Subject: suction cleaner for private pools

Hello,

We make skimmers, drains and hose fittings for private pools. Our dealers want a cleaner to sell beside them, so please design us a two-wheeled suction pool cleaner: a head on the vacuum hose that drives itself about on the filter pump's suction, with nothing electric in the water.

We plan 20,000 a year at a works cost of 50 euros each without the hose, tools written off over five years. Our toolroom can look after a good number of tools. Assembly is by hand at benches, with screwdrivers and a small hand press. Bought parts should have standard sizes, so that dealers can find spares.

The head must take our customers' 38 mm hoses, which are 10 m long. Reckon with 100 litres a minute, and with 0.3 bar of vacuum if something blocks the inlet. It should travel at least 7 metres a minute over the floor, climb the walls, and get itself out of corners. Stones up to 10 mm must go through it and up the hose. Drain covers stand up to 10 mm proud, and it has to cross them. If a wheel gets caught while the pump runs, nothing may break.

It stays in the pool all season, in sun, sand and water with up to 3 mg/l of chlorine, and it must not scratch a vinyl liner. The owner should be able to open the shell by hand to rinse out sand, and reach everything else with ordinary hand tools.

Without its hose, the head has to fit a carton of 350 x 260 x 260 mm inside, and weigh no more than 3.5 kg, so that anyone can lift it out of the water.

Regards,
Product management, pool fittings

---

## What 100 litres a minute can push

The water is the only motor. 100 l/min is 1.67 kg/s. A 10 mm stone must pass, so the inlet is 35 x 12.5 mm at its narrowest and widens upward, where the jet runs at about 3.6 m/s. It meets the turbine 23 mm from its axis:

- stalled: 1.67 x 3.6 x 0.023 = 0.14 N m
- at 400 rpm the vanes move at 1.0 m/s: 1.67 x 2.6 x 0.023 = 0.10 N m, of which churning takes an estimated 0.04

That leaves 0.06 N m. The load cases are this running torque, a jammed wheel with the turbine stalled, and a blocked inlet at 0.3 bar.

## Choices that fix the layout

| Choice | Taken | Alternative | Why the alternative loses |
|---|---|---|---|
| Inlet | 35 x 12.5 mm | 35 x 20 mm | the jet falls to about 2.3 m/s and the stalled torque to 0.09 N m |
| Turbine axis | across, parallel to the wheels | upright, under the hose | needs a bevel or worm pair; across, spur gears do it all |
| Vanes | fixed, 29 mm radius in a 43 mm well | vanes that nearly reach the wall | more torque, but a 10 mm stone jams them |
| Turning | one wheel reverses | one wheel stops | the far corner sweeps some 310 mm about the stopped wheel, against about 210 mm |
| Cam reduction | six equal spur gears | two worm stages | crossed shafts, thrust bearings and more sliding in sand |
| Skirt | eight hinged flaps | fixed skirt near the floor | it strikes a 10 mm drain cover |

## From turbine to tread

A ten-tooth pinion turns two idlers and a 26-tooth gear on the front cross shaft. Ten-tooth pinions at the shaft's ends drive a 122-tooth ring in each wheel. The ratio is 2.6 x 12.2 = 31.7, so the wheels make 12.6 rpm. On a 210 mm tyre that is 8.3 m/min.

With gears of 65 % the treads get 0.06 x 31.7 x 0.65 / 0.105 = 12 N. I estimate that 5 N of this is left to pull the hose once the flaps' friction is paid.

With one wheel jammed and the turbine stalled, 0.14 x 31.7 x 0.65 = 2.9 N m reaches it; I reckon with 3.2, in case the gears run better. At the ring's 76 mm pitch radius that is 42 N on the teeth. The long shaft's pinion overhangs its bearing by 17.5 mm, and the lattice just inside the bearing sees about 18 MPa in bending. Glass-filled polypropylene breaks at about 70 MPa, so it carries a short jam with a factor of 3.9; for hours of it, creep and the notches at the pockets' corners must still be worked out.

All gears have module 1.25 and teeth thinned for 0.25 mm of backlash, for sand. They run flooded, without grease.

## Turning out of a corner

Each wheel also has an inner gear of 93 outward teeth. Between the two rows of tooth tips there are 16.1 mm, and the pinion measures 15.6 mm. Moving the steering side's outer bearing 5 mm rearward tilts the shaft and shifts its pinion, further out, by 5 x 152.5 / 135 = 5.6 mm. That takes it out of the ring and into the inner gear, and that wheel reverses.

A slide carries the shaft's outer bearing, and an 80 mm cam positions it. The turbine's other pinion drives the cam through 3.1^6 = 888 to 1, at 0.45 rpm. Five notches of unequal length give turns of about 170 to 445 degrees, so that one turn differs from the next. A 48 degree lobe lasts 18 s, or 2.5 m of straight travel.

Two springs press the roller on the cam with 28 N, and with 19 N in reverse. Lifting 5 mm over a 9 degree ramp asks 28 x 0.005 / 0.157 = 0.9 N m of the cam before friction. A jammed wheel in reverse pushes back with 42 x tan 20° x 152.5 / 135 = 17 N at the bearing, so the springs hold by only 2 N, which their tolerance or smoother gears can use up. Stiffer springs, and the cam torque they ask, must be worked out before release.

## Holding on to floor and wall

The flaps are 52 mm wide, in two rows of four. They hinge on 6 mm rods low down, 22 mm above the floor with the tyres as moulded. Acetal sinks, so they lie down by their own weight. Each ends in a 38 mm curl, so its end doesn't dig into the liner.

The carrier brings the inlet down to 18 mm above the floor, and with a soft lip below each end wall it closes the ends of the suction space. Stretching the tyres over their rims adds about 2 mm to both heights. I estimate a hold-down of 25 to 32 N on the floor. A hollow lug on each tyre stands 10 mm above the tread and hoists the head when a flap locks against an edge.

The lips are 2 mm sheets that hang on the ends of the flaps' rods, between the end walls and the chassis's cheeks. They end 3 mm above the floor, bevelled at front and rear, and the lowest 15 - 3 = 12 mm is free to fold inward, where the suction draws it. With 4 MPa for TPE of Shore 60 A and 67 x 2³ / 12 = 45 mm⁴, a lip starts to fold at 2.47 x 4 x 45 / 12² = 3.1 N. Folded by the 7 mm that a drain cover asks, it presses with about 4.4 N. At a friction of 0.5 that costs 2.2 N of the 5 N left for the hose.

## Pieces, materials and processes

At 20,000 a year moulds pay, and 50 euros leaves nothing for painting or machining plastics. Repeats keep the tools down: 45 moulded pieces come from 27 moulds. Both wheels are one moulding, as are all flaps and all reduction gears.

| Pieces | Material | Process | What it asks of the shape |
|---|---|---|---|
| Chassis, top cover, skirt carrier, turbine cover, retainer, slide cover, hub caps | ASA, for sun | injection moulding | walls of about 2 to 3 mm, draft, saddles open upward |
| Wheels, turbine rotor and disc, idlers, drive gear, reduction gears, cam, slide, roller | acetal | injection moulding | teeth drawn along their axis, hollowed webs |
| Flaps, latch, swivel cone, collar | acetal | injection moulding | flaps drawn along their rod |
| Stub shaft, long shaft | PP-GF30 | injection moulding | pocketed, to avoid a thick core |
| Tyres | TPU, polyether grade | injection moulding | parting in the middle rib |
| End lips | TPE, Shore 60 A | injection moulding | flat sheets with two holes |
| Hose cuff; swivel washers | TPE; HDPE | injection moulding | two cores that meet inside the cuff; plain washers |
| Float | closed-cell foam | moulding | draft from its widest level |
| Main, reduction and skirt rods | stainless 316 | cut from bar | chamfered ends |
| Springs | stainless 316 wire | coiling, passivating | 0.8 mm wire |

Bought parts are ball bearings of the 6901 and 6802 sizes with acetal races, a plastic ISO 12240-1 spherical bearing, ISO pins, 8 x 35 mm shoulder screws with M6 lock nuts, fifteen 3.5 mm tapping screws, and the hose.

## The water's way out, and the hose

There are no cables. Water passes the inlet, the turbine well and a swivel above it. The swivel cone tapers from 39 to 37.4 mm for a 38 mm hose cuff. Our own cuff has a left-hand thread for the hose's spiral rib. Two plain washers let the hose turn freely.

## Laying it together

1. Drop in the wheel nuts, then the slide with its bearing, roller and caged springs.
2. Lay in the main rod with turbine, three gears and cam, then the second rod with its three gears.
3. Add idlers, bearings and drive gear, and screw down the retainer.
4. Push in both shafts from the sides and screw down the slide cover.
5. Build the swivel into the turbine cover and screw that on the well.
6. Place the float, hook in the top cover at the rear, and pin and shut the latch.
7. Screw on the carrier with its flaps and lips, mount the wheels, and push on the hose.

To rinse out sand, the owner pulls off the hose, opens the latch and lifts the cover. The turbine is behind three more screws, and each wheel behind one.

## Against the brief

| Target | Verdict |
|---|---|
| Carton 350 x 260 x 260 mm | met: 311 mm wide, at most 234 mm over the lugs |
| 3.5 kg | to be tested: 2.8 kg estimated |
| 38 mm hose | fit met: the cone runs from 37.4 to 39 mm; the grip of customers' own cuffs to be tested |
| Pulling 10 m of hose | to be tested: about 5 N spare |
| 7 m/min | to be tested: 8.3 worked out at 400 rpm |
| 10 mm stones | inlet 12.5 mm, vanes to wall 13.4 mm; in the hose water runs at 1.5 m/s, and a stone sinks at about 0.7; their way under the flaps and up out of the well to be tested |
| 10 mm edges | to be tested: a flap should lift up to a friction of 0.85; at 15 mm only up to 0.5. Fixed end walls 3 mm above the floor would hit a cover whose side lies under them; then only the lugs could lift the head over, and between their pushes that side's tread would hang 10 - 3 = 7 mm off the floor. Cheeks that reach 96.8 mm below the wheel axis would clear the floor by only 105 + 2 - 96.8 = 10.2 mm. So end walls and cheeks both end 92 mm below the axis, 105 + 2 - 92 = 15 mm above the floor; when the drive rocks the head back 6 degrees, the end walls' rear corners still clear it by 12 mm. The soft lips below them, which cost another mould, should fold for 2.2 N of drag. Crossing a cover's side and the hold-down are to be tested with them |
| Walls | to be tested: the estimated margin is narrow, so the head's weight under water and the hose's pull must first be set against the 5 N that the flaps' friction leaves |
| Corners | to be tested |
| Jammed wheel | to be tested, above all in reverse |
| 0.3 bar, sun, sand, chlorine | to be tested; acetal dislikes shock dosing, so the head should come out for it |
| Liner | to be tested |
| Opening by hand | no tool needed; the latch's force to be tested |
| Ordinary tools for the rest | met: screwdriver and hexagon key |
| Standard bought sizes | met |
| Assembly at benches | screwdrivers, one with a 4 mm hexagon bit, and a hand press serve; stretching the tyres over their rims by hand to be tested |
| 50 euros | not costed; repeated mouldings, coloured plastics and plastic bearings serve it. Pieces, bench time and 27 moulds spread over 5 x 20,000 heads are still to be added up |

I accept one trade-off: low fixed vanes waste torque so that stones can pass. One hazard stays open: the cam train has no slip clutch, so a slide that sticks could break a tooth. The train must get a clutch that slips above the cam's working torque.

design.py (build123d, millimetres) builds the pieces and their assembly, and ends with product, the parts list, where each made piece names the folder of its shop programs. Its other words: bodies: what moves as one, the first standing still; joins: how the copies of a body hold; joints: a tree, each at 0 in the pose drawn; loops: pins that close a linkage; couples: gears, screws, belts and cables; followers: pushed along until they touch; rolls: how it runs on the floor; springs: their two ends; order: each copy with the way it comes from, and how far; show: about six seconds of the product at work; along: threaded on before the wire is fixed; limbs: a latch, tab or flap that bends as part of its piece; yearly: how many are made in a year; spec: the ratings, loads, sizes and flows of such a product; turn: leaves its place by turning; drives: what moves each axis. Part 1 of 2:

FILE: design.py
"""Two-wheeled suction pool cleaner: a water turbine drives both wheels and a slow steering cam."""

import math
from functools import cache

from build123d import *


# The front is -y, the drive side -x, the steering side +x.
# Heights of the body's pieces count from the wheel axis.
DRAFT = 0.6
SLOPE = math.tan(math.radians(DRAFT))
WALL = 2.5
RIB = 2.0
GAP = 0.2  # between moulded pieces that slide or run
TIGHT = 0.09  # press fits, on the diameter

# Tyre
TREAD_R, BAND_R, RIM_R = 105, 99, 93.5
TYRE_BORE = 91.5  # 2 % under the rim, over which it is stretched
TYRE_X, TYRE_W = 116, 38  # inner face, width
TREAD_MID = 20  # middle rib, from the inner face
TREAD_RIBS = 86
RIB_TIP, RIB_ROOT = 3.6, 4.6
LUG_R, LUG_PLACES = 115, 3  # the lug stands in the place of three ribs
BEAD_W, BEAD_H, KEY_W = 3, 1.2, 8  # bead and keys between tyre and rim
AXLE_Z = TREAD_R

# Gears
MODULE, PRESSURE, BACKLASH, FACE = 1.25, 20, 0.25, 8
PINION_Z, PINION_SHIFT, PINION_TIP = 10, 0.4, 0.85
RING_TIP = 1.4  # long teeth: the contact ratio is still 1.26 when the steering's play has opened the mesh by 0.75
IDLER_Z, DRIVE_Z, REDUCER_Z, RING_Z, SUN_Z = 24, 26, 31, 122, 93
PINION_R = MODULE * (PINION_Z / 2 + PINION_SHIFT + PINION_TIP)
SHAFT_Y = -MODULE * (RING_Z - PINION_Z) / 2
IDLER_2_Y = SHAFT_Y + MODULE * (DRIVE_Z + IDLER_Z) / 2
IDLER_1_Y = IDLER_2_Y + MODULE * IDLER_Z
MESH_PLAY = 0.15  # the play of bores and saddles opens these meshes again
TURBINE_Y = IDLER_1_Y + MODULE * ((IDLER_Z + PINION_Z) / 2 + PINION_SHIFT) - MESH_PLAY
SECOND_Y = TURBINE_Y - MODULE * (REDUCER_Z + PINION_Z) / 2 + MESH_PLAY
SECOND_ENTRY = 2.7  # the reduction rod comes down this far ahead and slides into mesh; the covers' wedges then fill the gap
TRAIN_X = 33  # where the turbine's pinions, the idlers and the drive gear begin
STACK_X, STACK_PITCH, STAGES = 34.2, 7, 6
REDUCER_HUB, REDUCER_FACE, REDUCER_L = 1.3, 5, 2 * STACK_PITCH - GAP
REDUCER_ROOTS = (0.6 * MODULE, 0.3 * MODULE)  # root radii of wheel and pinion: the last pair drives the cam up its ramps
ROD_D, ROD_CHAMFER = 6.35, 0.5
BORE_R, SADDLE_R = (ROD_D + GAP) / 2, ROD_D / 2 + 0.05
MAIN_ROD, SECOND_ROD = (-72, 96), (30.5, 80.5)
PIN_D, PIN_L, PIN_X = 6, 40, MAIN_ROD[0]
IDLER_HUBS = (-1.2, FACE + 1)

# Turbine and its well
ROTOR_R, ROTOR_X, DISC_T = 36, 27.5, 3.5
DISC_X = ROTOR_X - DISC_T
ROTOR_HUB_R, HUB_BORE, NECK_R = 13, 10.5, 8
VANES, VANE_T, VANE_R = 6, 2.8, 29
SPIGOT_L, DOG_W, DOG_H = 5, 4, 3  # between rotor and disc
WELL_X, WELL_R, WELL_WALL = 29, 43, 2.2  # the vanes clear the wall by 13.4 or more: what passes the inlet passes them
WELL_Y = (-39, TURBINE_Y + WELL_R)
INLET_W, INLET_Y = 35, (-16.5, -4)
WELL_SCREWS = [(0, -48), (-38, 44), (38, 44)]

# Drive shafts and bearings
SHAFT_D = 12
SEAT_PLAY = 0.15  # moulded shafts and axles slide into their bearings
SHAFT_R, SEAT_R = SHAFT_D / 2 - GAP, (SHAFT_D - SEAT_PLAY) / 2
SPLINES, SPLINE_ROOT, SPLINE_TIP, SPLINE_W = 6, 4.3, 5.8, 2.6
BEARING_D = 24
SMALL_BEARING = (12, 15.8, 6)  # 6901: bore, inner ring, width
LARGE_BEARING = (15, 17.9, 5)  # 6802
PIVOT_D, PIVOT_W, RACE_W, PIVOT_R = 22, 10, 7, 9  # spherical plain bearing ISO 12240-1 E 12: outside, ball and race widths, ball
STUB_BEARINGS = (-56, -109)  # faces toward -x
BALL_X, PIVOT_X = -29, 106  # centres about which the long shaft tilts
RACE_X = PIVOT_X - RACE_W / 2
MESH_X = 119  # where the wheel pinions begin
STUB_START, STUB_JOURNAL, LONG_START = TRAIN_X + 2.2, TRAIN_X + FACE + 2, GAP - TRAIN_X
BALL_END = 2 * BALL_X - LONG_START
HUB_IN, HUB_OUT = 11, -STUB_BEARINGS[0] - SMALL_BEARING[2] - TRAIN_X  # the drive gear's hubs

# Wheel
GEAR_X = MESH_X + 1  # the gears stand clear of the pinions' collars
WEB_X, WEB_T = MESH_X + FACE + 0.6, 2.8
END_FLOAT = 0.3  # behind the inner bearing, so that the bolt never preloads the pair
WHEEL_FACE = TYRE_X + TYRE_W - 2
SUN_R, ANNULUS_R = MODULE * (SUN_Z / 2 - 3.6), MODULE * (RING_Z / 2 + 4)  # backs of the two gears
HUB_R, SPOKES = 14.6, 6
AXLE_END = 144
SHOULDER_D, SHOULDER_L, BOLT_D, BOLT_THREAD, BOLT_HEAD = 8, 35, 6, 11, (13, 5.5)  # shoulder screw ISO 7379
CAP_R, CAP_H = 18, 8.5
WHEEL_TURNS = (-28 * 360 / RING_Z, 23 * 360 / RING_Z)

# Steering
CAM_R, CAM_X, CAM_W, CAM_SOCKET = 40, 83, 6, 6.5
THROW = 5
DWELLS = (8, 0.5, 5, 11.5, 2.5)  # degrees on the floor of each notch: turns of 170 to 445 degrees, 2.8 m apart
FALL, RISE = 7, 11.5  # degrees of a notch's two ramps
ROLLER_R, ROLLER_PIN = 5, (4, 14)
ROLLER_X, ROLLER_Y = CAM_X + CAM_W / 2, TURBINE_Y - CAM_R - ROLLER_R
EYE_R, EYE_X = 13.8, (101.5, 110.2)
SLIDE_H = 6  # half height
DECK = SLIDE_H + GAP
BAR_X, BAR_Y, ABUTMENT_Y = 73, (-41.2, -38), -55
SWING_R, ABUTMENT_LEAD = SHAFT_R + 0.3, 1  # the abutments' hollow for the long shaft in reverse, and their lead-in for the caged springs
SPRING_D, SPRING_WIRE, SPRING_COILS, SPRING_FREE = 8, 0.8, 10, 28.5  # the pair gives 28 N, and 19 N in reverse
SPRING_L = BAR_Y[0] - ABUTMENT_Y
SPRING_XS, WINDOW_W = (ROLLER_X - 6, ROLLER_X + 6), SPRING_D + 0.8
CAGE_Y, CAGE_T = ABUTMENT_Y - THROW - 0.4, 2.2  # lips that keep the springs in the slide until the abutments take them
ROD_PAD_X, SECOND_RIB_X, MAIN_RIB_X = 33.2, 77.3, 91.3
CAM_HUB = MAIN_RIB_X - RIB / 2 - 0.4 - CAM_X
FRONT_SCREW_Y = -88.5  # a screw stands ahead of each outer shaft bearing, which the drive lifts
SLIDE_SCREWS = [(65, -49), (102.4, -19.5), (101, 25), (73.4, -27.8), (PIVOT_X - 0.5, FRONT_SCREW_Y)]

# Retainer
PIN_RIBS, SADDLE_Y = (-43.3, -67), (-52, 23)
RETAINER_SCREWS = [(-55, -24), (-55, SADDLE_Y[1]), (-104, -50.5), (-55, -50.5)]
LUG_SCREW, LUG_W = (STUB_BEARINGS[1] + SMALL_BEARING[2] / 2, FRONT_SCREW_Y), 8.6
SCREW_D, SCREW_L, PILOT_D, BOSS_D = 3.5, 13, 2.7, 7.4

# Chassis
SEAM, NOSE_Y = 12, 95
SIDE_X, SIDE_WALL = 114, 2.8
INNER_X, HUB_X = SIDE_X - SIDE_WALL, SIDE_X + 1
CHEEK_R = 96.8
CHIN_Z, CHIN_R, CHEEK_BLEND = -23, 30, 3
BELLY_Z = -45.5
BELLY = [(-NOSE_Y - 0.1, SEAM + 9), (-NOSE_Y + 0.4, CHIN_Z, CHIN_R), (-52, CHIN_Z, 8), (-34, BELLY_Z, 8)]
VENT_D, VENT_PITCH, VENT_X, VENTS = 5.4, 10.6, 38, 6
VENT_ROWS = (-87, -80, -73)
NUT_X, NUT_AF = 101.4, 10  # pocket of an ISO 7040 M6 lock nut
FLOAT_X, FLOAT_Y = 74, WELL_Y[1] + WELL_WALL + 0.4
HOOK_XS, HOOK_W, HOOK_Z, HOOK_T, HOOK_TIP = (-88, 88), 20, 4, 2.4, NOSE_Y + 0.8  # the hooks pass right through the rear wall
TAB_XS, TAB_Y = (-85, -50, 50, 85), 42

# Top cover: side profiles as (y, z, radius), from the rear to the front
HOOD = [(96.3, 0), (93.2, 26.5, 14), (14, 51.5, 130), (-40, 50.5, 130), (-93.2, 29.5, 19), (-96.25, 0)]
CROWN = 55.5
SHIELD = [(60, CROWN), (-44, CROWN, 6), (-93, 34, 25), (-96.7, 0)]
GUARD = [(107, CHEEK_R - 0.3, 3), (88, 78, 2), (80, 65, 30), (74, 40)]  # (x, radius, blend)
GUARD_BLEND, FOOT_BLEND = 3, 2
FRAME = [(-96.4, 4, 26.2), (-95.2, 14, 26.4), (-92.8, 26.5, 27.2), (-87.7, 34.2, 29.8), (-82.2, 38.7, 33.8), (-74.1, 42.3, 39.2)]  # (y, z, half width)
FRAME_WAIST = (-30.3, 61.5, 19.4)  # it ends inside the ring
RING_R, RING_IN, OPENING_R, LEDGE_Z = 40.5, 34, 29.5, 50.5
RECESS_Y, RECESS_R, RECESS_Z = -58.5, 11.3, 37
BROW_Y, BROW, BROW_EDGE = -29.5, [(38.5, 44.3), (27.5, 55.5)], (-64, 51.5)  # bevel behind the latch: centre, (radius, z), and (y, z) of its top face

# Latch
LATCH_T, LATCH_GAP, LATCH_HALF = 2.4, 0.6, 19.4
LATCH_SIDE = [(LATCH_HALF, -30), (LATCH_HALF, 16, 90), (21.8, 35, 16), (36.5, 50)]  # (half width, z, blend)
LATCH_SHOULDER, LATCH_CORNER, LATCH_DIP = (29.6, -72.5), (23.2, -59.5), -66.5
LATCH_RIBS, LATCH_PITCH = 20, 3.4
LATCH_HINGE, LATCH_PIN, KNUCKLE_R, LOOP_W = (-61, -24.8), (3, 35), 3.8, 4
CATCH_XS, CATCH_W, CATCH_Y, CATCH_Z = (-19.5, 19.5), 7, -68, 40.6
LATCH_OPEN, LATCH_FLEX, LATCH_BEND = 89, 5.5, (-87.5, 33)

# Skirts
FLAP_PITCH, FLAP_W, FLAPS = 52.6, 52.1, 4
CURL_Y, CURL_Z, CURL_R, FLAP_T = 83, 28 - AXLE_Z, 19, 3
SOLE_R = 52  # from the curl down to the floor
# The hinges lie low, so that an edge lifts a flap: one of 10 mm up to a friction of 0.85, one of 15 mm up to 0.5
SKIRT_Y, SKIRT_Z, SKIRT_D, SKIRT_L = 25, 22 - AXLE_Z, 6, 222
FLAP_EYE = SKIRT_D / 2 + 2.7
FLAP_SWING, REAR_LIFT = 26, 10  # the drive rocks the body back 6 degrees, until the rear row carries it

# Skirt carrier
GROOVE = FLAP_EYE + 0.5  # half width of the groove over each row
HEEL_L = (GROOVE - FLAP_T / 2) / math.sin(math.radians(FLAP_SWING))
CARRIER_X, CARRIER_WALL = FLAPS * FLAP_PITCH / 2 + GAP, 2.2  # inside of its end walls
CARRIER_TOP, ROOF_Z, MOUTH_Z = BELLY_Z - 0.5, SKIRT_Z + HEEL_L + 2.2, 18 - AXLE_Z
FLOOR_Z = TYRE_BORE - RIM_R - TREAD_R  # once the rims have stretched the tyres
END_Z = FLOOR_Z + 15  # lower edge of its end walls and of the chassis's cheeks, which pass over a 10 mm drain cover
LIP_X, LIP_T, LIP_FLAT = CARRIER_X + 3.2, 2, 22  # soft lips below the end walls: inner face, thickness, half width of the level edge
LIP_Z, BEVEL_Z = FLOOR_Z + 3, FLOOR_Z + 11  # the level edge, and the top of the bevels that meet a cover's edge
CARRIER_SCREWS, DRAINS = [(-55, 0), (55, 0)], [(-85, 0), (0, 8), (85, 0)]

# Swivel and hose
HOSE_Y = -3
THROAT_R, NECK_TOP = 22.5, 49.5
FLANGE_Z = NECK_TOP - WELL_WALL - 0.3
CONE_R, CONE_L, CONE_TAPER = 19.5, 26, 1 / 32  # from 39 to 37.4 across, for a 38 mm (1.5 inch) pool hose cuff
JOURNAL_R, WASHER_R, WASHER_T = CONE_R + 1, 28, 1.6
COLLAR_R, COLLAR_H, COLLAR_Z = 26.7, 9.5, NECK_TOP + 2 * WASHER_T
COLLAR_TOP = COLLAR_Z + COLLAR_H
COLLAR_SEAT, FINGERS, FINGER_T, BARB_R, BARB_Z = CONE_R + 0.3, 12, 1.1, CONE_R - 0.15, 1.6  # the collar's snap fingers
CUFF_Z, CUFF_H, CUFF_R, CUFF_SEAT, CUFF_WAIST = COLLAR_TOP + 1.5, 29, 26.2, 19, 10
CUFF_STRETCH = 1.055
CONE_BEAD = CUFF_Z + CUFF_WAIST + 0.9  # crest of the bead behind the cuff's waist
HOSE_R, HOSE_ROOT, HOSE_BORE, HOSE_PITCH = 23.8, 20, 19, 6.2
HOSE_RIB, THREAD_R, THREAD_Z = 2.5, 21.4, 1  # width of the hose's rib; tip of the cuff's thread, and its start above the seat
HOSE_TURNS = 22  # only the first length of the 10 m hose

BOTTOM = (Align.CENTER, Align.CENTER, Align.MIN)
SIDES = (-1, 1)


# Sketches


def path(corners, inset=0.0, closed=True):
    """Edges through corners (u, v) or (u, v, radius), moved to their left by inset."""
    points, count, runs = [Vector(c[0], c[1]) for c in corners], len(corners), []
    for k, point in enumerate(points):
        a, b = (point - points[k - 1]).normalized(), (points[(k + 1) % count] - point).normalized()
        if not closed:
            a, b = (b if k == 0 else a), (a if k == count - 1 else b)
        turn = math.atan2(a.cross(b).Z, a.dot(b))
        point += Vector(-a.Y - b.Y, a.X + b.X) * (inset / (1 + a.dot(b)))
        radius = corners[k][2] - math.copysign(1, turn) * inset if len(corners[k]) > 2 else 0
        if radius < 0.1:
            runs.append([point])
            continue
        reach, rise = radius * math.tan(abs(turn) / 2), radius * (1 / math.cos(turn / 2) - 1)
        runs.append([point - a * reach, point + (b - a).normalized() * rise, point + b * reach])
    edges = []
    for k, run in enumerate(runs):
        if len(run) == 3:
            edges.append(Edge.make_three_point_arc(*run))
        if closed or k < count - 1:
            edges.append(Edge.make_line(run[-1], runs[(k + 1) % count][0]))
    return edges


def face_up(face):
    return face if face.normal_at().Z > 0 else -face


def outline(corners, inset=0.0):
    """A sketch with rounded corners. They run anticlockwise where it has an inset."""
    return face_up(Face(Wire(path(corners, inset))))


def half_section(corners):
    """A sketch (radius, z) to revolve about z."""
    return Plane.XZ * outline(corners)


def both_sides(half):
    """The corners of one side, followed by their mirror image."""
    return half + [(-c[0], *c[1:]) for c in reversed(half)]


def box_corners(x0, x1, y0, y1, *radius):
    return [(x0, y0, *radius), (x1, y0, *radius), (x1, y1, *radius), (x0, y1, *radius)]


def polar(radius, degrees):
    return (radius * math.cos(math.radians(degrees)), radius * math.sin(math.radians(degrees)))


def gear(teeth, shift=0.0, tip=1.0, root=1.25, thin=BACKLASH / 2, phase=0.0, blend=0.0):
    """Involute teeth, with roots of radius blend; with phase 0 a tooth points along x, with 0.5 a gap."""
    pitch_r, alpha = MODULE * teeth / 2, math.radians(PRESSURE)
    base_r, tip_r, root_r = pitch_r * math.cos(alpha), pitch_r + MODULE * (shift + tip), pitch_r + MODULE * (shift - root)
    width = MODULE * (math.pi / 2 + 2 * shift * math.tan(alpha)) - thin

    def half(radius):
        roll = math.acos(min(base_r / radius, 1))
        return math.degrees(width / 2 / pitch_r + math.tan(alpha) - alpha - math.tan(roll) + roll)

    foot_r = base_r if base_r > root_r + 0.3 else root_r
    flank, step, edges = (foot_r, (foot_r + tip_r) / 2, tip_r), 360 / teeth, []
    for k in range(teeth):
        mid = step * (k + phase)
        up = [polar(r, mid - half(r)) for r in flank]
        down = [polar(r, mid + half(r)) for r in reversed(flank)]
        gap = [down[-1], polar(root_r, mid + half(root_r)), polar(root_r, mid + step - half(root_r)), polar(foot_r, mid + step - half(foot_r))]
        gap = gap if foot_r > root_r else gap[1:3]
        edges += [Edge.make_three_point_arc(*up), Edge.make_line(up[-1], down[0]), Edge.make_three_point_arc(*down)]
        edges += [Edge.make_line(a, b) for a, b in zip(gap, gap[1:])]
    face = Face(Wire(edges))
    return face.fillet_2d(blend, [v for v in face.vertices() if Vector(v).length < root_r + 0.01]) if blend else face


def pinion(z, root=1.25, blend=0.0):
    return Plane.XY.offset(z) * gear(PINION_Z, PINION_SHIFT, PINION_TIP, root, blend=blend)


def spline(z, play=0.0):
    """Straight-sided splines of the drive shafts."""
    corners, side = [], SPLINE_W / 2 + play
    for k in range(SPLINES):
        for radius, way in ((SPLINE_ROOT, -1), (SPLINE_TIP, -1), (SPLINE_TIP, 1), (SPLINE_ROOT, 1)):
            corners.append(polar(radius + play, 360 * k / SPLINES + way * math.degrees(math.asin(side / (radius + play)))))
    return Plane.XY.offset(z) * outline(corners)


def running_bore(radius, z0, z1):
    """A bore with lead-ins, drafted from its waist toward both ends."""
    mouth = radius + (z1 - z0) / 2 * SLOPE
    return half_section([(0, z0), (mouth + 0.3, z0), (mouth, z0 + 0.3), (radius, (z0 + z1) / 2), (mouth, z1 - 0.3), (mouth + 0.3, z1), (0, z1)])


# Bodies that pieces and their moulds share


def turned(corners):
    return Solid.revolve(half_section(corners), 360, Axis.Z)


def turned_x(corners, y=0.0, z=0.0, side=1):
    """A solid of revolution about a line along x, from corners (radius, x)."""
    return Pos(0, y, z) * Rot(0, side * 90, 0) * turned(corners)


def across(corners, inset=0.0, x0=-SIDE_X - 6, x1=SIDE_X + 6):
    """A side profile (y, z) drawn along x."""
    return Solid.extrude(Plane.YZ.offset(x0) * outline(corners, inset), (x1 - x0, 0, 0))


def along_y(corners, inset=0.0, y0=-120, y1=120):
    """A front profile (x, z) drawn along y."""
    return Solid.extrude(Plane.XZ.offset(-y0) * outline(corners, inset), (0, y1 - y0, 0))


def drafted(corners, z0, z1, inset=0.0, draft=DRAFT):
    """An upright prism that has these corners at z0 and narrows toward z1; a negative draft widens it."""
    lean = abs(z1 - z0) * math.tan(math.radians(draft))
    wide, narrow = (z0, z1) if draft > 0 else (z1, z0)
    face = Plane.XY.offset(wide) * outline(corners, inset + min(lean, 0))
    return Solid.extrude_taper(face if narrow > wide else -face, (0, 0, narrow - wide), abs(draft))


def rod_along_x(radius, x0, x1, y=0.0, z=0.0):
    return Solid.make_cylinder(radius, x1 - x0, Plane((x0, y, z), x_dir=(0, 1, 0), z_dir=(1, 0, 0)))


def saddle(radius, x0, x1, y, z=0.0):
    """A notch that is round below and flares above, for a rod that is laid in."""
    top, flare = z + 2 * radius + 5, radius + 0.3
    left, right = Vector(y - radius, z), Vector(y + radius, z)
    sides = [right, Vector(y + flare, top), Vector(y - flare, top), left]
    edges = [Edge.make_three_point_arc(left, (y, z - radius), right), *(Edge.make_line(a, b) for a, b in zip(sides, sides[1:]))]
    return Solid.extrude(Plane.YZ.offset(x0) * Face(Wire(edges)), (x1 - x0, 0, 0))


def wedge(x0, x1, top):
    """Hangs from a cover and fills the reduction rod's way into its saddle."""
    back = SECOND_Y - ROD_D / 2
    return across([(back - SECOND_ENTRY + 0.15, -2.6), (back - 0.2, -2.6), (back, -1), (back, top), (back - SECOND_ENTRY, top), (back - SECOND_ENTRY, -1)], 0, x0, x1)


# Chassis


def tub(inset=0.0):
    """The hull, running on past both sides."""
    return across(both_sides(BELLY), inset)


def chin(inset):
    """The hull's nose, carried on flat to the rear."""
    return across([*BELLY[:2], (0, CHIN_Z), (0, SEAM + 9)], inset)


def latch_bed(grow):
    """The channel in the nose in which the latch lies flush, grown by a wall."""
    half = LATCH_HALF + LATCH_GAP
    plan = box_corners(-half, half, -110, LATCH_HINGE[0] + KNUCKLE_R + 0.8)
    return drafted(plan, SEAM + 2, CHIN_Z - 1, -grow, -DRAFT) - chin(LATCH_T - 0.2 + grow)


def rib(x0, x1, y0, y1, top):
    return drafted(box_corners(x0, x1, y0, y1), top, BELLY_Z - 2, draft=-DRAFT)


def long_rib(x, y0, y1, top):
    return rib(x - RIB / 2, x + RIB / 2, y0, y1, top)


def cross_rib(y, x0, x1, top):
    return rib(x0, x1, y - RIB / 2, y + RIB / 2, top)


def well_plan():
    return box_corners(-WELL_X, WELL_X, *WELL_Y, 1)


def inlet_plan():
    return box_corners(-INLET_W / 2, INLET_W / 2, *INLET_Y, 4)


def inlet_seat(grow=0.0):
    """The hole in the well's floor that takes the skirt carrier's nozzle."""
    return drafted(inlet_plan(), BELLY_Z + WALL + 1, BELLY_Z - 1, -1.9 - grow, -3)


def bosses():
    """Place and top of each screw boss."""
    return [(x, y, 0) for x, y in WELL_SCREWS + RETAINER_SCREWS] + [(x, y, DECK) for x, y in [LUG_SCREW, *SLIDE_SCREWS]]


def pilot():
    """The hole for a tapping screw, down from z = 0."""
    return turned([(0, 1 - SCREW_L), (PILOT_D / 2 - 0.05, 1 - SCREW_L), (PILOT_D / 2 + 0.06, -0.8), (SCREW_D / 2 + 0.1, 0), (0, 0)])


def boss_cores(grow=0.0):
    """Each tall boss is hollowed from below, up to the floor of its pilot hole."""
    cores = [(x, y, top - SCREW_L - 1 + grow) for x, y, top in bosses() if y > FRONT_SCREW_Y]
    return [Pos(x, y, 0) * turned([(0, BELLY_Z - 3), (2.7 + grow, BELLY_Z - 3), (1.8 + grow, end), (0, end)]) for x, y, end in cores]


def vents():
    rows = [(VENT_X + VENT_PITCH * (k + row % 2 / 2), y) for row, y in enumerate(VENT_ROWS) for k in range(VENTS - row % 2)]
    return [Solid.make_cylinder(VENT_D / 2, 24, Plane((side * x, y, CHIN_Z - 2))) for x, y in rows for side in SIDES]


def hook_windows():
    return [drafted(box_corners(x - HOOK_W / 2 - 0.5, x + HOOK_W / 2 + 0.5, NOSE_Y - 6, NOSE_Y + 4), HOOK_Z, CHIN_Z, draft=-1) for x in HOOK_XS]


def loop_slot():
    return saddle(LATCH_PIN[0] / 2 + 0.15, -LOOP_W / 2, LOOP_W / 2, *LATCH_HINGE)


def side_holes(side):
    """What passes through a side wall: the wheel bolt and the drive shaft."""
    start, swing, r, bore = INNER_X - 1.6, (THROW + 0.4) * (side > 0), PINION_R + 0.8, SHOULDER_D / 2 + 0.08
    holes = [turned_x([(0, start), (bore, start), (bore + 0.33, AXLE_END + 1), (0, AXLE_END + 1)], side=side)]
    return holes + [across(box_corners(SHAFT_Y - r, SHAFT_Y + r + swing, -r, r, r - 0.1), 0, *sorted((side * start, side * HUB_X)))]


def well_walls():
    """Turbine well with its sealing tongue, the ribs that hold its sides against the suction, and the float's pocket behind."""
    well = drafted(well_plan(), 0, BELLY_Z - 2, -WELL_WALL, -DRAFT).fuse(drafted(well_plan(), -1, 2, -1.1)).cut(drafted(well_plan(), 3, BELLY_Z - 3))
    rear, side, pocket, (boss_x, boss_y) = WELL_Y[1] + WELL_WALL / 2 - 0.2, WELL_X + 1, FLOAT_X + 1.4, WELL_SCREWS[2]
    ties = [cross_rib(y, PIN_RIBS[0], -side, -14) for y in ((IDLER_1_Y + IDLER_2_Y) / 2, TURBINE_Y - 10)]
    ties += [cross_rib(SADDLE_Y[1], side, side + 10, 0), cross_rib(boss_y, side, boss_x - 3, 0), cross_rib(boss_y, 3 - boss_x, -side, 0)]
    ties += [long_rib(0, WELL_SCREWS[0][1] + 3, WELL_Y[0] - 1, 0)]
    walls = [long_rib(x, rear - 0.5, NOSE_Y, 0) for x in (-pocket, pocket)] + [cross_rib(rear, *xs, 0) for xs in ((-pocket, -side), (side, pocket))]
    return [well, *ties, *walls]


def drive_ribs():
    """Saddles for the main rod, the idler pins and the stub shaft's bearings, and a cradle for the drive gear."""
    (front, back), width = SADDLE_Y, SMALL_BEARING[2]
    ribs = [long_rib(PIN_RIBS[0], front, back, 0), long_rib(PIN_RIBS[1], front, WELL_Y[1] + 1, 0)]
    ribs += [cross_rib(front, 1 - SIDE_X, PIN_RIBS[0] + 0.5, 0), cross_rib(back, PIN_RIBS[1], -WELL_X - 1, 0)]
    ribs += [rib(PIN_RIBS[0], -TRAIN_X - FACE - 0.4, TURBINE_Y - 4.8, TURBINE_Y + 5.6, 0)]  # the turbine's thrust pad
    ribs += [rib(x + 1.5, x + 4.5, -NOSE_Y, front, 0) for x in STUB_BEARINGS]
    ribs += [cross_rib(SHAFT_Y + 2, x + 2, x + width + 1.5, 2 - BEARING_D / 2) for x in STUB_BEARINGS]  # a shoulder behind each bearing
    return ribs + [long_rib(x, SHAFT_Y - 6, SHAFT_Y + 6, -4.5) for x in (-TRAIN_X - FACE - 2.8, HUB_IN - TRAIN_X - 0.9)]


def steering_ribs():
    """Spring abutments, guides and stops of the slide, and saddles for both rods."""
    wall, guide, bed = SIDE_X - 1, EYE_X[0] - 1.4, ABUTMENT_Y + 3
    springs = [long_rib(x, CAGE_Y - CAGE_T, y, top) for x in SPRING_XS for y, top in ((ABUTMENT_Y, DECK), (BAR_Y[0] - 1, -SPRING_D / 2 - 0.3))]
    guides = [long_rib(guide, SHAFT_Y - EYE_R - 1, bed, -9), long_rib(PIVOT_X - 0.5, -NOSE_Y, ABUTMENT_Y + 2, -EYE_R - GAP)]
    guides += [cross_rib(SHAFT_Y + THROW / 2, EYE_X[1] - 0.1, wall, -9.5), cross_rib(SLIDE_SCREWS[1][1], EYE_X[1] + 0.3, wall, DECK)]
    rails = [cross_rib(bed, BAR_X, guide + 0.6, -DECK), *(cross_rib(y, RACE_X, wall, -DECK) for y in (BAR_Y[0] - 4, SLIDE_SCREWS[1][1]))]
    stops = [cross_rib(SHAFT_Y - EYE_R - 1.2, guide - 0.5, wall, 3), long_rib(SECOND_RIB_X, BAR_Y[1] + THROW, SECOND_Y + 8, DECK)]
    saddles = [long_rib(MAIN_RIB_X, TURBINE_Y - 11, TURBINE_Y + 14, DECK), cross_rib(SLIDE_SCREWS[2][1], MAIN_RIB_X, wall, DECK - 2)]
    saddles += [rib(WELL_X + 1, ROD_PAD_X, SECOND_Y - SECOND_ENTRY - 5.5, SECOND_Y + 5.5, 0), cross_rib(SECOND_Y, WELL_X + 1, STACK_X - GAP, -ROD_D / 2 - 0.3)]
    keeper = long_rib(2 * ROLLER_X - SECOND_RIB_X, BAR_Y[1] + THROW + 0.5, ROLLER_Y + THROW + 3, 2)  # the roller pin runs between it and the opposite rib
    return [*springs, *guides, *rails, *stops, *saddles, keeper]


def nut_pockets():
    wall, flank = SIDE_X - 1, (NUT_AF + RIB) / 2 + 0.15
    pocket = [cross_rib(y, NUT_X, wall, DECK - 0.5) for y in (-flank, flank)] + [long_rib(NUT_X + 1.4, -flank, flank, -3.4), cross_rib(0, NUT_X + 1.4, wall, -5.8)]
    return pocket + [r.mirror(Plane.YZ) for r in pocket]


def carrier_pilots():
    return [Pos(x, y, BELLY_Z) * Rot(180, 0, 0) * pilot() for x, y in CARRIER_SCREWS]


def chassis_notches():
    span, entry = (SECOND_ROD[0] - GAP, SECOND_RIB_X + 2), SECOND_Y - SECOND_ENTRY - SADDLE_R
    notches = [saddle(NECK_R + 0.4, -WELL_X - 4, WELL_X + 4, TURBINE_Y), saddle(SADDLE_R, *span, SECOND_Y)]
    notches += [across([(entry + 0.05, -SADDLE_R), (SECOND_Y, -SADDLE_R), (SECOND_Y, DECK + 1), (entry - 0.1, DECK + 1)], 0, *span)]
    notches += [saddle(SADDLE_R, x - 3, x + 3, TURBINE_Y) for x in (*PIN_RIBS, MAIN_RIB_X)]
    notches += [saddle(PIN_D / 2 + 0.05, PIN_RIBS[1] - 2, PIN_RIBS[0] + 2, y) for y in (IDLER_1_Y, IDLER_2_Y)]
    notches += [saddle(BEARING_D / 2, x, x + SMALL_BEARING[2] + 0.05, SHAFT_Y) for x in STUB_BEARINGS]
    abutments, lead = (SPRING_XS[0] - RIB, SPRING_XS[1] + RIB), ABUTMENT_LEAD
    ramp = [(ABUTMENT_Y + lead / 2, DECK - 3 * lead), (ABUTMENT_Y + lead / 2, DECK), (ABUTMENT_Y - lead, DECK)]
    notches += [saddle(SWING_R, *abutments, SHAFT_Y + THROW), across(ramp, 0, *abutments)]
    return notches + [saddle(8.6, -TRAIN_X - FACE - 5, HUB_IN - TRAIN_X + 2, SHAFT_Y)]


@cache
def make_chassis():
    cheek_y = math.sqrt(CHEEK_R**2 - SEAM**2)
    with BuildSketch(Plane.YZ) as cheek_side:
        with BuildLine():
            Polyline((cheek_y - 0.3, -SEAM), (cheek_y, SEAM), (-cheek_y, SEAM), (0.3 - cheek_y, -SEAM))
            ThreePointArc((0.3 - cheek_y, -SEAM), (0, END_Z), (cheek_y - 0.3, -SEAM))
        make_face()
    with BuildPart() as axle:
        # Stub axle with two bearing seats
        large, small, step = (LARGE_BEARING[0] - SEAT_PLAY) / 2, (SMALL_BEARING[0] - SEAT_PLAY) / 2, AXLE_END - SMALL_BEARING[2]
        stub = [(large + 1.3, SIDE_X - 1), (large + 1.3, HUB_X - END_FLOAT), (large, HUB_X - END_FLOAT), (large, HUB_X + 5), (large - 0.2, HUB_X + 5.6), (large - 0.4, step), (small, step), (small, AXLE_END - 0.8), (small - 0.4, AXLE_END - 0.3)]
        add(turned_x([(0, SIDE_X - 1), *stub, (0, AXLE_END - 0.3)]))
    with BuildPart() as hull:
        # Tub, blended into a round cheek at each end
        add(tub() & along_y(box_corners(1 - SIDE_X, SIDE_X - 1, BELLY_Z - 1, SEAM + 1)))
        cheek = along_y([(INNER_X - 0.9, SEAM + 1), (SIDE_X, SEAM + 1), (SIDE_X, -100), (INNER_X + 0.3, -100)])
        add([cheek, cheek.mirror(Plane.YZ)])
        fillet([e for e in hull.edges() if INNER_X - 1 < abs(e.center().X) < INNER_X and abs(e.center().Y) < NOSE_Y + 1 and BELLY_Z - 1 < e.center().Z < SEAM], CHEEK_BLEND)
        extrude(cheek_side.sketch, SIDE_X + 1, both=True, mode=Mode.INTERSECT)
        add([axle.part, axle.part.mirror(Plane.YZ)])
        room = tub(WALL) & along_y(both_sides([(INNER_X - 0.5, BELLY_Z), (INNER_X + 0.15, SEAM + 2)]))
        add([room - latch_bed(WALL), latch_bed(0)], mode=Mode.SUBTRACT)
        add(hook_windows() + side_holes(-1) + side_holes(1), mode=Mode.SUBTRACT)
        # Loop for the latch pin
        y, z = LATCH_HINGE
        add(across([(y - 3.7, z - 3.7, 3.6), (y + 3.7, z - 3.7, 3.6), (y + 3.9, z + 5), (y - 3.9, z + 5)], 0, -LOOP_W / 2, LOOP_W / 2))
        add(loop_slot(), mode=Mode.SUBTRACT)
    with BuildPart() as works:
        tops = bosses() + [(x, y, BELLY_Z + SCREW_L + 1) for x, y in CARRIER_SCREWS]
        posts = [Pos(x, y, 0) * turned([(0, BELLY_Z - 2), (BOSS_D / 2 + 0.5, BELLY_Z - 2), (BOSS_D / 2, top), (0, top)]) for x, y, top in tops]
        add(well_walls() + drive_ribs() + steering_ribs() + nut_pockets() + posts)
        add(tub(WALL - 0.8), mode=Mode.INTERSECT)
        add(chassis_notches(), mode=Mode.SUBTRACT)
    with BuildPart() as chassis:
        add([hull.part, works.part])
        add([inlet_seat(), *boss_cores(), *vents(), *carrier_pilots(), *(Pos(*place) * pilot() for place in bosses())], mode=Mode.SUBTRACT)
    return chassis.part


# Top cover and latch


def hood(inset=0.0):
    return across(HOOD, inset)


def shield(inset=0.0):
    return across([(60, 0), *SHIELD], inset)


def guards(inset=0.0):
    """The wheel guards: a rim and three cones about the wheel axis."""
    edges = path([(SIDE_X + 4, CHEEK_R + 0.1), *GUARD], inset, closed=False)
    start, end = edges[0] @ 0, edges[-1] @ 1
    back = [end, Vector(end.X, 0), Vector(start.X, 0), start]
    guard = Solid.revolve(Face(Wire(edges + [Edge.make_line(a, b) for a, b in zip(back, back[1:])])), 360, Axis.X)
    return [guard, guard.mirror(Plane.YZ)]


def brow(inset=0.0):
    """The bevel that rises behind the latch's top edge."""
    (wide, low), (narrow, high), (y, z) = *BROW, SHIELD[1][:2]
    cone = Pos(0, BROW_Y, 0) * turned([(0, low - 6), (wide + 6 - 1.4 * inset, low - 6), (narrow - 1.4 * inset, high), (0, high)])
    return cone & across([(y + 4, 30), (y + 4, z + 0.4), BROW_EDGE, (BROW_EDGE[0] - 6, 30)], inset)


def frame(inset=0.0):
    """The raised frame round the latch, with sides at 45 degrees."""

    def section(y, z, half, lean):
        plane = Plane((0, y, z), x_dir=(1, 0, 0), z_dir=(0, -math.cos(lean), -math.sin(lean)))
        half -= inset * math.sqrt(2)
        return plane * Wire(path(both_sides([(half + 13, -13), (half - 5, 5)])))

    leans = [math.atan2(b[1] - a[1], b[0] - a[0]) for a, b in zip([FRAME[0], *FRAME], [*FRAME[1:], FRAME_WAIST])]
    sections = [section(*row, lean) for row, lean in zip(FRAME, leans)]
    return Solid.make_loft(sections).fuse(Solid.make_loft([sections[-1], section(*FRAME_WAIST, leans[-1])], ruled=True)) & shield(inset).fuse(brow(inset))


def ring(inset=0.0):
    """The raised ring round the swivel."""
    return Pos(0, HOSE_Y, 0) * turned([(0, 30), (RING_R + 10 - 1.1 * inset, 30), (RING_R - 0.7 * inset, CROWN - inset, max(2 - inset, 0)), (0, CROWN - inset)])


def recess(wall=0.0):
    """The finger recess under the latch's top edge, with a bevel behind it."""
    cup = [(0, RECESS_Z - wall), (RECESS_R - 1 + wall, RECESS_Z - wall, 3 + wall), (RECESS_R + wall, LEDGE_Z - wall / 2, 1), (RECESS_R + 10 + wall, CROWN + 2 - wall / 2), (0, CROWN + 2 - wall / 2)]
    return Pos(0, RECESS_Y, 0) * turned(cup)


def latch_plan():
    """All that lies before the latch's top edge, seen from above."""
    (sx, sy), (cx, cy) = LATCH_SHOULDER, LATCH_CORNER
    far = (2 * sx - cx, 2 * sy - cy)
    return [(-far[0], -110), (far[0], -110), far, (cx, cy, 1.2), (0, 2 * LATCH_DIP - cy + 1.2, 37), (-cx, cy, 1.2), (-far[0], far[1])]


def latch_top(grow):
    return drafted(latch_plan(), 62, 19, -grow - 0.25, 1).fuse(along_y(box_corners(-30, 30, CHIN_Z - 10, 20), 0, -109, -48))


def latch_outline(grow):
    """The latch's outline, grown all round; its sides are drafted toward the front."""
    corners = both_sides([*LATCH_SIDE, (LATCH_SIDE[-1][0] + 0.5, 64)])
    return Rot(90, 0, 0) * drafted(corners, 50, 112, -grow - 0.3)


def cover_room(wall):
    """The room under the top cover, for a wall of this thickness."""
    lip = Pos(0, HOSE_Y, 0) * turned([(0, LEDGE_Z - wall), (RING_IN + wall - 1.2, LEDGE_Z - wall), (RING_IN + wall, CROWN + 3), (0, CROWN + 3)])
    bed = (latch_outline(LATCH_GAP + wall) & latch_top(LATCH_GAP + wall)) - shield(LATCH_T + 0.3 + wall)
    room = hood(wall).fuse(*guards(wall), frame(wall), ring(wall)).cut(lip, recess(wall)).cut(bed)
    return room & along_y(both_sides([(SIDE_X - wall, SEAM - 1), (SIDE_X - wall - 1, 110)]))


def cover_tabs():
    """Rigid rear hooks, and front tabs that keep them engaged."""
    inside = NOSE_Y - WALL - GAP
    back, catch = inside - 0.1 - HOOK_T, HOOK_Z - 0.35
    hook = [(back + 0.2, catch - 3.2), (HOOK_TIP - 2, catch - 3.2), (HOOK_TIP, catch - 1.6), (HOOK_TIP, catch), (inside - 0.1, catch), (inside - 0.1, SEAM), (inside + 0.5, SEAM), (inside - 1, 24), (back - 0.1, 25)]
    tab = [(0.6 - inside, SEAM - 3), (1.6 - inside, SEAM - 3), (2.1 - inside, 26), (0.8 - inside, 24), (-0.5 - inside, SEAM), (0.1 - inside, SEAM)]
    return [across(hook, 0, x - HOOK_W / 2, x + HOOK_W / 2) for x in HOOK_XS] + [across(tab, 0, x - 0.75, x + 0.75) for x in TAB_XS]


@cache
def make_top_cover():
    with BuildPart() as cover:
        add([hood(), *guards()])
        add(along_y(both_sides([(SIDE_X, SEAM - 2), (SIDE_X - 1, 108)])), mode=Mode.INTERSECT)
        curves = cover.edges().filter_by(lambda e: e.geom_type in (GeomType.BSPLINE, GeomType.HYPERBOLA))
        fillet([e for e in curves if abs(e.center().X) < GUARD[0][0] + 1 and e.center().Z > SEAM - 1], GUARD_BLEND)
        add([frame(), ring()])
        split(bisect_by=Plane.XY.offset(SEAM))
        # Blends where the ring and the frame's flanks rise from the hood
        skin, reach = hood().shell(), RING_R + 10
        near = [e for e in cover.edges() if LATCH_SHOULDER[1] + 2 < (e @ 0.5).Y < reach and max(abs((e @ t).X) for t in (0, 1)) < reach]
        fillet([e for e in near if skin.distance_to(e @ 0.5) < 0.01], FOOT_BLEND)
        add(cover_room(WALL), mode=Mode.SUBTRACT)
        # Hose opening, finger recess and the latch's bed
        opening = turned([(0, LEDGE_Z - 6), (OPENING_R, LEDGE_Z - 6), (OPENING_R, LEDGE_Z), (RING_IN - 1, LEDGE_Z, 1), (RING_IN - 0.6, CROWN - 0.8), (RING_IN + 1.2, CROWN + 1), (0, CROWN + 1)])
        add([Pos(0, HOSE_Y, 0) * opening, recess()], mode=Mode.SUBTRACT)
        add((latch_outline(LATCH_GAP) & latch_top(LATCH_GAP)) - shield(LATCH_T + 0.3), mode=Mode.SUBTRACT)
        # Windows for the latch's teeth, and a locating rib up each end wall
        add([drafted(box_corners(x - CATCH_W / 2 - 0.7, x + CATCH_W / 2 + 0.7, CATCH_Y, CATCH_Y + 4.6), CATCH_Z - 4, CROWN, draft=-DRAFT) for x in CATCH_XS], mode=Mode.SUBTRACT)
        end_rib = [(INNER_X - 2, SEAM - 3), (INNER_X - 0.6, SEAM - 3), (INNER_X - 0.1, SEAM), (INNER_X + 1, SEAM), (INNER_X + 0.8, 86.4), (INNER_X - 3, 86)]
        locator = along_y(end_rib) & across([(TAB_Y - 0.5, SEAM - 4), (TAB_Y + 0.5, SEAM - 4), (TAB_Y + 1.2, 85), (TAB_Y - 1.2, 86.2)])
        add([*cover_tabs(), locator, locator.mirror(Plane.YZ)])
    return cover.part


def latch_profile():
    """The latch's face: over the shield, down the nose and under the chin."""
    return [(-20, CHIN_Z - 0.4), (-20, CROWN), *SHIELD[1:3], (-NOSE_Y - 0.4, SEAM, 60), (-NOSE_Y, CHIN_Z - 0.4, CHIN_R + 0.4)]


def latch_notch():
    y, z = LATCH_HINGE
    half = LOOP_W / 2 + GAP
    return Pos(0, y, z) * Rot(90, 0, 0) * drafted(box_corners(-half, half, -6, 8), 13, -8, draft=-DRAFT)


@cache
def make_latch():
    y, z = LATCH_HINGE
    face = Wire(path([*latch_profile()[1:], latch_profile()[0]], closed=False))
    first = min(range(500), key=lambda k: abs((face @ (k / 500)).X - LATCH_DIP + 3.5)) / 500
    with BuildPart() as grip:
        for k in range(LATCH_RIBS):
            along = first + k * LATCH_PITCH / face.length
            point, way = face @ along, face % along
            ridge = [point + way * s + Vector(way.Y, -way.X) * h for s, h in ((-1.6, -0.3), (1.3, -0.3), (0, 0.35))]
            extrude(Plane.YZ * outline([(p.X, p.Y) for p in ridge]), LATCH_SHOULDER[0], both=True)
        add(latch_outline(-2.4) & latch_top(-2), mode=Mode.INTERSECT)
    with BuildPart() as latch:
        add(across(latch_profile()) - across(latch_profile(), LATCH_T))
        add(along_y(box_corners(-40, 40, z - 10, 20), 0, y, 0), mode=Mode.SUBTRACT)
        # Hinge knuckles and catch teeth
        add(rod_along_x(KNUCKLE_R, -40, 40, y, z))
        add(latch_outline(0) & latch_top(0), mode=Mode.INTERSECT)
        tooth = [(CATCH_Y - 0.7, CATCH_Z + 3), (CATCH_Y + 0.55, CATCH_Z), (CATCH_Y + 1.3, CATCH_Z + 0.05), (CATCH_Y + 3.6, CATCH_Z + 3.8), (CATCH_Y + 3.6, CATCH_Z + 4.8)]
        add([grip.part, *(across(tooth, 0, x - CATCH_W / 2, x + CATCH_W / 2) for x in CATCH_XS)])
        # The grooved pin's hole has its nominal size: only the ridges bite
        add([rod_along_x(LATCH_PIN[0] / 2, -30, 30, y, z), latch_notch()], mode=Mode.SUBTRACT)
    return latch.part


# Wheels


def tread_rib(corners):
    """A rib from its outline (width, radius), thinning toward its tip and away from the tread's middle."""
    side = along_y([(r, w, *blend) for w, r, *blend in corners], 0, -5, 5)
    taper = (RIB_ROOT - RIB_TIP) / 2 / (TREAD_R - BAND_R)
    wedge = [(BAND_R - 2, RIB_ROOT / 2 + 2 * taper), (TREAD_R + 2, RIB_TIP / 2 - 2 * taper)]
    wedge = [(r, -t) for r, t in wedge] + wedge[::-1]
    return side & drafted(wedge, TREAD_MID, TYRE_W + 4).fuse(drafted(wedge, TREAD_MID, -2))


@cache
def make_tyre():
    lean, sunk, step, bore = TREAD_MID * SLOPE, BAND_R - 1.2, 360 / TREAD_RIBS, TYRE_BORE
    outward = tread_rib([(2.5, sunk), (TYRE_W - 1, sunk), (TYRE_W + 1.5, TREAD_R - 3, 2), (TYRE_W + 1.5, TREAD_R, 1.8), (8, TREAD_R)])
    inward = tread_rib([(0.5, sunk), (TYRE_W - 1, sunk), (TYRE_W - 4, TREAD_R), (1.4, TREAD_R)])
    hollow = [(BAND_R + 0.5, -7, 1), (LUG_R - 3.6, -5, 1.5), (LUG_R - 3.6, 5, 1.5), (BAND_R + 0.5, 7, 1)]
    with BuildPart() as lug:
        loop = [(BAND_R - 3, -11.6), (LUG_R, -8.5, 3), (LUG_R, 8.5, 3), (BAND_R - 3, 11.6)]
        add([drafted(loop, TREAD_MID, 0.3), drafted(loop, TREAD_MID, TYRE_W - 0.3)])
        add(along_y([(BAND_R - 4, -1), (LUG_R + 0.1, 1.5, 4), (LUG_R + 0.1, TYRE_W - 1.5, 4), (BAND_R - 4, TYRE_W + 1)]), mode=Mode.INTERSECT)
        add([drafted(hollow, -1, TREAD_MID - 1.5), drafted(hollow, TYRE_W + 1, TREAD_MID + 1.5)], mode=Mode.SUBTRACT)
    with BuildPart() as tyre:
        middle = [(BAND_R, TREAD_MID - 0.9), (TREAD_R - 0.8, TREAD_MID - 0.6), (TREAD_R - 0.8, TREAD_MID + 0.6), (BAND_R, TREAD_MID + 0.9)]
        bead = [(bore, TREAD_MID + 5), (bore, TREAD_MID + BEAD_W / 2), (bore - BEAD_H, TREAD_MID + 0.9), (bore - BEAD_H, TREAD_MID - 0.9), (bore, TREAD_MID - BEAD_W / 2), (bore, TREAD_MID - 5)]
        revolve(half_section([(bore + 0.8, 0), (BAND_R - lean, 0), *middle, (BAND_R - lean, TYRE_W), (bore + 0.8, TYRE_W), (bore + 0.15, TYRE_W - 0.8), *bead, (bore + 0.15, 0.8)]), Axis.Z)
        # Two gaps in the bead key the tyre to the rim
        with Locations((0, 0, TREAD_MID)):
            Box(2 * bore + 0.1, KEY_W + 2 * GAP, BEAD_W + 1, mode=Mode.SUBTRACT)
        places = range(LUG_PLACES // 2 + 1, TREAD_RIBS - LUG_PLACES // 2)
        add([Rot(0, 0, k * step) * (inward if k % 2 else outward) for k in places] + [lug.part])
    return tyre.part


def spoke_trunks(inset=0.0):
    """The hollow inner part of each spoke."""
    plan = [(HUB_R - 4, -10.5), (SUN_R - 6, -4.5), (SUN_R - 6, 4.5), (HUB_R - 4, 10.5)]
    trunk = drafted(plan, WHEEL_FACE - 1 - inset, WEB_X - 2, inset, -10)
    trunk -= Solid.make_cylinder(CAP_R + 2 + inset / 2, WHEEL_FACE + 1)
    return [Rot(0, 0, 360 * k / SPOKES) * trunk for k in range(SPOKES)]


@cache
def make_wheel():
    """Dished wheel with a forward ring gear and a reverse gear; its z counts from the cleaner's middle."""
    groove, floor, seat = TYRE_X + TREAD_MID, WEB_X + WEB_T, BEARING_D / 2
    inner, outer, back = HUB_X + LARGE_BEARING[2], AXLE_END - SMALL_BEARING[2], AXLE_END - WEB_T
    hub = [(HUB_R + 0.3, back), (HUB_R, HUB_X), (seat + 0.4, HUB_X), (seat, HUB_X + 0.4), (seat, inner), (seat - 1.1, inner), (seat - 1.3, outer), (seat, outer), (seat, AXLE_END - 0.4), (seat + 0.4, AXLE_END)]
    dish = [(CAP_R + 0.6, AXLE_END), (CAP_R + 0.8, WHEEL_FACE + 0.2), (CAP_R + 3.2, WHEEL_FACE + 0.2), (CAP_R + 3.4, AXLE_END), (SUN_R + 1, floor), (ANNULUS_R - 3, floor), (RIM_R - 8, WHEEL_FACE)]
    rim = [(RIM_R - 0.8, WHEEL_FACE), (RIM_R, WHEEL_FACE - 1.2), (RIM_R, TYRE_X + 0.5), (RIM_R - 2.7, TYRE_X + 0.5), (RIM_R - 3.1, WHEEL_FACE - WEB_T), (RIM_R - 5.8, WHEEL_FACE - WEB_T)]
    gears = [(ANNULUS_R, floor), (ANNULUS_R - 0.2, GEAR_X), (SUN_R + 0.1, GEAR_X), (SUN_R, WEB_X), (CAP_R + 2.5, back)]
    with BuildPart() as spokes:
        fork = [drafted([(SUN_R - 9, side * 2.4 - 1.8), (RIM_R - 5, side * 17 - 1.8), (RIM_R - 5, side * 17 + 1.8), (SUN_R - 9, side * 2.4 + 1.8)], WEB_X + 1, WHEEL_FACE - 1.4) for side in SIDES]
        with BuildPart(mode=Mode.PRIVATE) as spoke:
            add([*fork, spoke_trunks()[0]])
            revolve(half_section([(CAP_R, AXLE_END - 1), (CAP_R + 3, AXLE_END - 1), (SUN_R + 0.5, floor - 1), (ANNULUS_R - 2.4, floor - 1), (RIM_R - 6.8, WHEEL_FACE), (CAP_R, WHEEL_FACE)]), Axis.Z, mode=Mode.INTERSECT)
        with PolarLocations(0, SPOKES):
            add(spoke.part)
    with BuildPart() as stay:
        add(drafted(box_corners(ANNULUS_R - 2, RIM_R, -1.1, 1.1), WHEEL_FACE, GEAR_X + 0.5))
        add(along_y([(ANNULUS_R - 1, MESH_X), (RIM_R - 1.8, MESH_X), (RIM_R - 1.8, WHEEL_FACE - 1), (RIM_R - 6.3, WHEEL_FACE - 1), (ANNULUS_R - 1, floor)]), mode=Mode.INTERSECT)
    gusset = drafted(box_corners(HUB_R - 1, SUN_R, -1.1, 1.1), AXLE_END, HUB_X) & along_y([(HUB_R - 2, HUB_X + 3), (HUB_R + 1, HUB_X + 3), (46, floor + 2), (CAP_R + 2, AXLE_END - 1.4), (HUB_R - 2, AXLE_END - 1.4)])
    with BuildPart() as bed:
        revolve(half_section([(RIM_R - BEAD_H - 0.1, groove - 1), (RIM_R + 1, groove - 2.2), (RIM_R + 1, groove + 2.2), (RIM_R - BEAD_H - 0.1, groove + 1)]), Axis.Z)
        Box(3 * RIM_R, KEY_W, 3 * groove, mode=Mode.SUBTRACT)
    with BuildPart() as wheel:
        revolve(half_section(hub + dish + rim + gears), Axis.Z)
        add([spokes.part, *(Rot(0, 0, 120 * (k + 0.5) / SPOKES) * stay.part for k in range(3 * SPOKES))])
        add([*spoke_trunks(WALL), bed.part], mode=Mode.SUBTRACT)
        with PolarLocations(0, SPOKES, 180 / SPOKES):
            add(gusset)
        channel = gear(RING_Z, PINION_SHIFT, 1.25, RING_TIP, -BACKLASH / 2) - gear(SUN_Z, -PINION_SHIFT, phase=0.5)
        extrude(Plane.XY.offset(WEB_X) * channel, FACE + 1, (0, 0, -1), mode=Mode.SUBTRACT)
    return wheel.part

@cache
def make_hub_cap():
    """Keeps the outer bearing on the axle. The screw's shoulder seats on its nut, so no plastic is clamped."""
    bore, well, floor = SHOULDER_D / 2 + 0.15, BOLT_HEAD[0] / 2 + 0.3, INNER_X + SHOULDER_L - AXLE_END - 0.1
    under = [(bore, 0), (7.6, 0), (7.7, 0.6), (well + 2.1, 0.6), (well + 2.2, 5.8), (CAP_R - 2.2, 4), (CAP_R - 2.1, 1), (CAP_R, 1)]
    with BuildPart() as cap:
        revolve(half_section([*under, (CAP_R - 0.1, 6.2, 1.5), (9, CAP_H, 8), (well + 0.1, CAP_H), (well, floor), (bore, floor)]), Axis.Z)
    return cap.part


# Skirts and rods


@cache
def make_skirt_flap():
    """Eye, heel, sole and curl, along its rod, with the curl toward -x. Its walls thin toward one end."""
    half, lean, tip = FLAP_T / 2, 0.5, 48
    curl, rise = Vector(SKIRT_Y - CURL_Y, CURL_Z - SKIRT_Z), SOLE_R - AXLE_Z - SKIRT_Z
    joint = math.degrees(math.acos((rise - curl.Y) / (SOLE_R - CURL_R)))  # where the sole runs into the curl
    sole = curl + polar(SOLE_R - CURL_R, 90 - joint)
    root = math.degrees(math.atan2(-sole.X, sole.Y))  # and where it runs into the eye

    def wall(r):
        return half_section([(r - half, 0), (r + half, 0), (r + half - lean, FLAP_W), (r - half + lean, FLAP_W)])

    def post(r):
        return turned([(0, 0), (r, 0), (r - lean, FLAP_W), (0, FLAP_W)])

    with BuildPart() as flap:
        revolve(Pos(curl) * Rot(0, 0, tip) * wall(CURL_R - half), Axis(curl, (0, 0, 1)), 270 - joint - tip)
        # The sole and the heel, which meets the sides of the carrier's groove
        revolve(Pos(sole) * Rot(0, 0, 270 - joint) * wall(SOLE_R - half), Axis(sole, (0, 0, 1)), joint + root - 2)
        extrude(wall(0), HEEL_L, (0, 1, 0))
        add([Pos(curl + polar(CURL_R - half, tip)) * post(half), Pos(0, HEEL_L) * post(half), post(FLAP_EYE)])
        revolve(running_bore(SKIRT_D / 2 + 0.15, 0, FLAP_W), Axis.Z, mode=Mode.SUBTRACT)
    return flap.part


def carrier_room(grow=0.0):
    """The flooded room above the carrier's floor and grooves."""
    outer, inner, roof, floor = SKIRT_Y + GROOVE, SKIRT_Y - GROOVE - CARRIER_WALL, ROOF_Z + CARRIER_WALL, MOUTH_Z + CARRIER_WALL
    profile = both_sides([(inner - 0.2, floor, 0.8), (inner, roof, 1.5), (outer + 0.2, roof, 0.8), (outer + 0.5, BELLY_Z + 1)])
    return across(profile, -grow) & along_y(both_sides([(CARRIER_X + 0.5, floor - 2), (CARRIER_X + 1, BELLY_Z + 2)]), -grow)


def suction_room():
    """All below the carrier's floor between its end walls, with a groove for each row of flaps."""
    outer, inner = SKIRT_Y + GROOVE, SKIRT_Y - GROOVE
    profile = both_sides([(outer + 8, -AXLE_Z), (outer + 8, SKIRT_Z), (outer + 0.1, SKIRT_Z), (outer - 0.05, ROOF_Z, 0.8), (inner + 0.05, ROOF_Z, 0.8), (inner - 0.15, MOUTH_Z, 3)])
    return across(profile) & along_y(both_sides([(CARRIER_X + 0.3, -AXLE_Z - 1), (CARRIER_X - 0.1, ROOF_Z + 1)]))


def screw_wells(grow=0.0):
    top, r = BELLY_Z - WALL + grow, BOSS_D / 2 + grow
    return [Pos(x, y, 0) * turned([(0, MOUTH_Z - 1), (r + 0.45, MOUTH_Z - 1), (r, top), (0, top)]) for x, y in CARRIER_SCREWS]


def rod_holes(side):
    r = SKIRT_D / 2 + 0.08
    return [turned_x([(0, CARRIER_X - 0.5), (r, CARRIER_X - 0.5), (r, CARRIER_X + 2.3), (r + 0.5, CARRIER_X + 3), (r + 0.5, SIDE_X), (0, SIDE_X)], y, SKIRT_Z, side) for y in (-SKIRT_Y, SKIRT_Y)]


@cache
def make_skirt_carrier():
    """Holds both rows of flaps, closes the suction space at its ends and brings the inlet down near the floor."""
    half, end, floor = SKIRT_Y + GROOVE + CARRIER_WALL, CARRIER_X + 3.2, MOUTH_Z + 1
    with BuildPart() as carrier:
        add(across(both_sides([(half, END_Z, 4), (half + 0.5, CARRIER_TOP)])))
        add(along_y(both_sides([(end - 0.6, -AXLE_Z), (end, BELLY_Z)])), mode=Mode.INTERSECT)
        add(carrier_room(), mode=Mode.SUBTRACT)
        # Inlet duct and nozzle; a screw tube and a rib that bears on the belly at each side
        add([drafted(inlet_plan(), floor, BELLY_Z, -3), drafted(inlet_plan(), BELLY_Z, BELLY_Z + WALL, -1.8, 3)])
        for x, y in CARRIER_SCREWS:
            add(Pos(x, y, 0) * turned([(0, floor), (BOSS_D / 2 + 2.5, floor), (BOSS_D / 2 + 2, BELLY_Z), (0, BELLY_Z)]))
            add(drafted(box_corners(x - 0.8, x + 0.8, 1 - half, half - 1), BELLY_Z, floor, draft=-DRAFT) & carrier_room(0.4))
        add([suction_room(), *screw_wells(), *rod_holes(-1), *rod_holes(1)], mode=Mode.SUBTRACT)
        # The inlet is narrowest at its mouth, so that nothing sticks in it
        add([drafted(inlet_plan(), floor, BELLY_Z + WALL + 1, draft=-DRAFT), drafted(inlet_plan(), floor, MOUTH_Z - 0.5, draft=-30)], mode=Mode.SUBTRACT)
        with Locations(*((x, y, BELLY_Z) for x, y in CARRIER_SCREWS)):
            Hole(SCREW_D / 2 + GAP, WALL + 1)
        with Locations(*((x, y, floor) for x, y in DRAINS)):
            Hole(2, CARRIER_WALL)
        # A stop for each rear flap's heel
        stop = SKIRT_Y - HEEL_L * math.sin(math.radians(REAR_LIFT)) - FLAP_T / 2 + GAP
        with Locations(*(((k - (FLAPS - 1) / 2) * FLAP_PITCH, 0) for k in range(FLAPS))):
            add(drafted(box_corners(-1.2, 1.2, SKIRT_Y - GROOVE - 1, stop), ROOF_Z + 1, SKIRT_Z + HEEL_L - 2))
    return carrier.part


@cache
def make_end_lip():
    """Hangs on the skirt rods' ends, between the carrier's end wall and the chassis's cheek, and folds over a drain cover."""
    half = SKIRT_Y + GROOVE + CARRIER_WALL
    with BuildPart() as lip:
        add(drafted(both_sides([(LIP_FLAT, LIP_Z, 10), (half, BEVEL_Z, 3), (half, SKIRT_Z + 7, 3)]), 0, LIP_T))
        with Locations((-SKIRT_Y, SKIRT_Z, 0), (SKIRT_Y, SKIRT_Z, 0)):
            Hole(SKIRT_D / 2 + 0.08)
    return lip.part
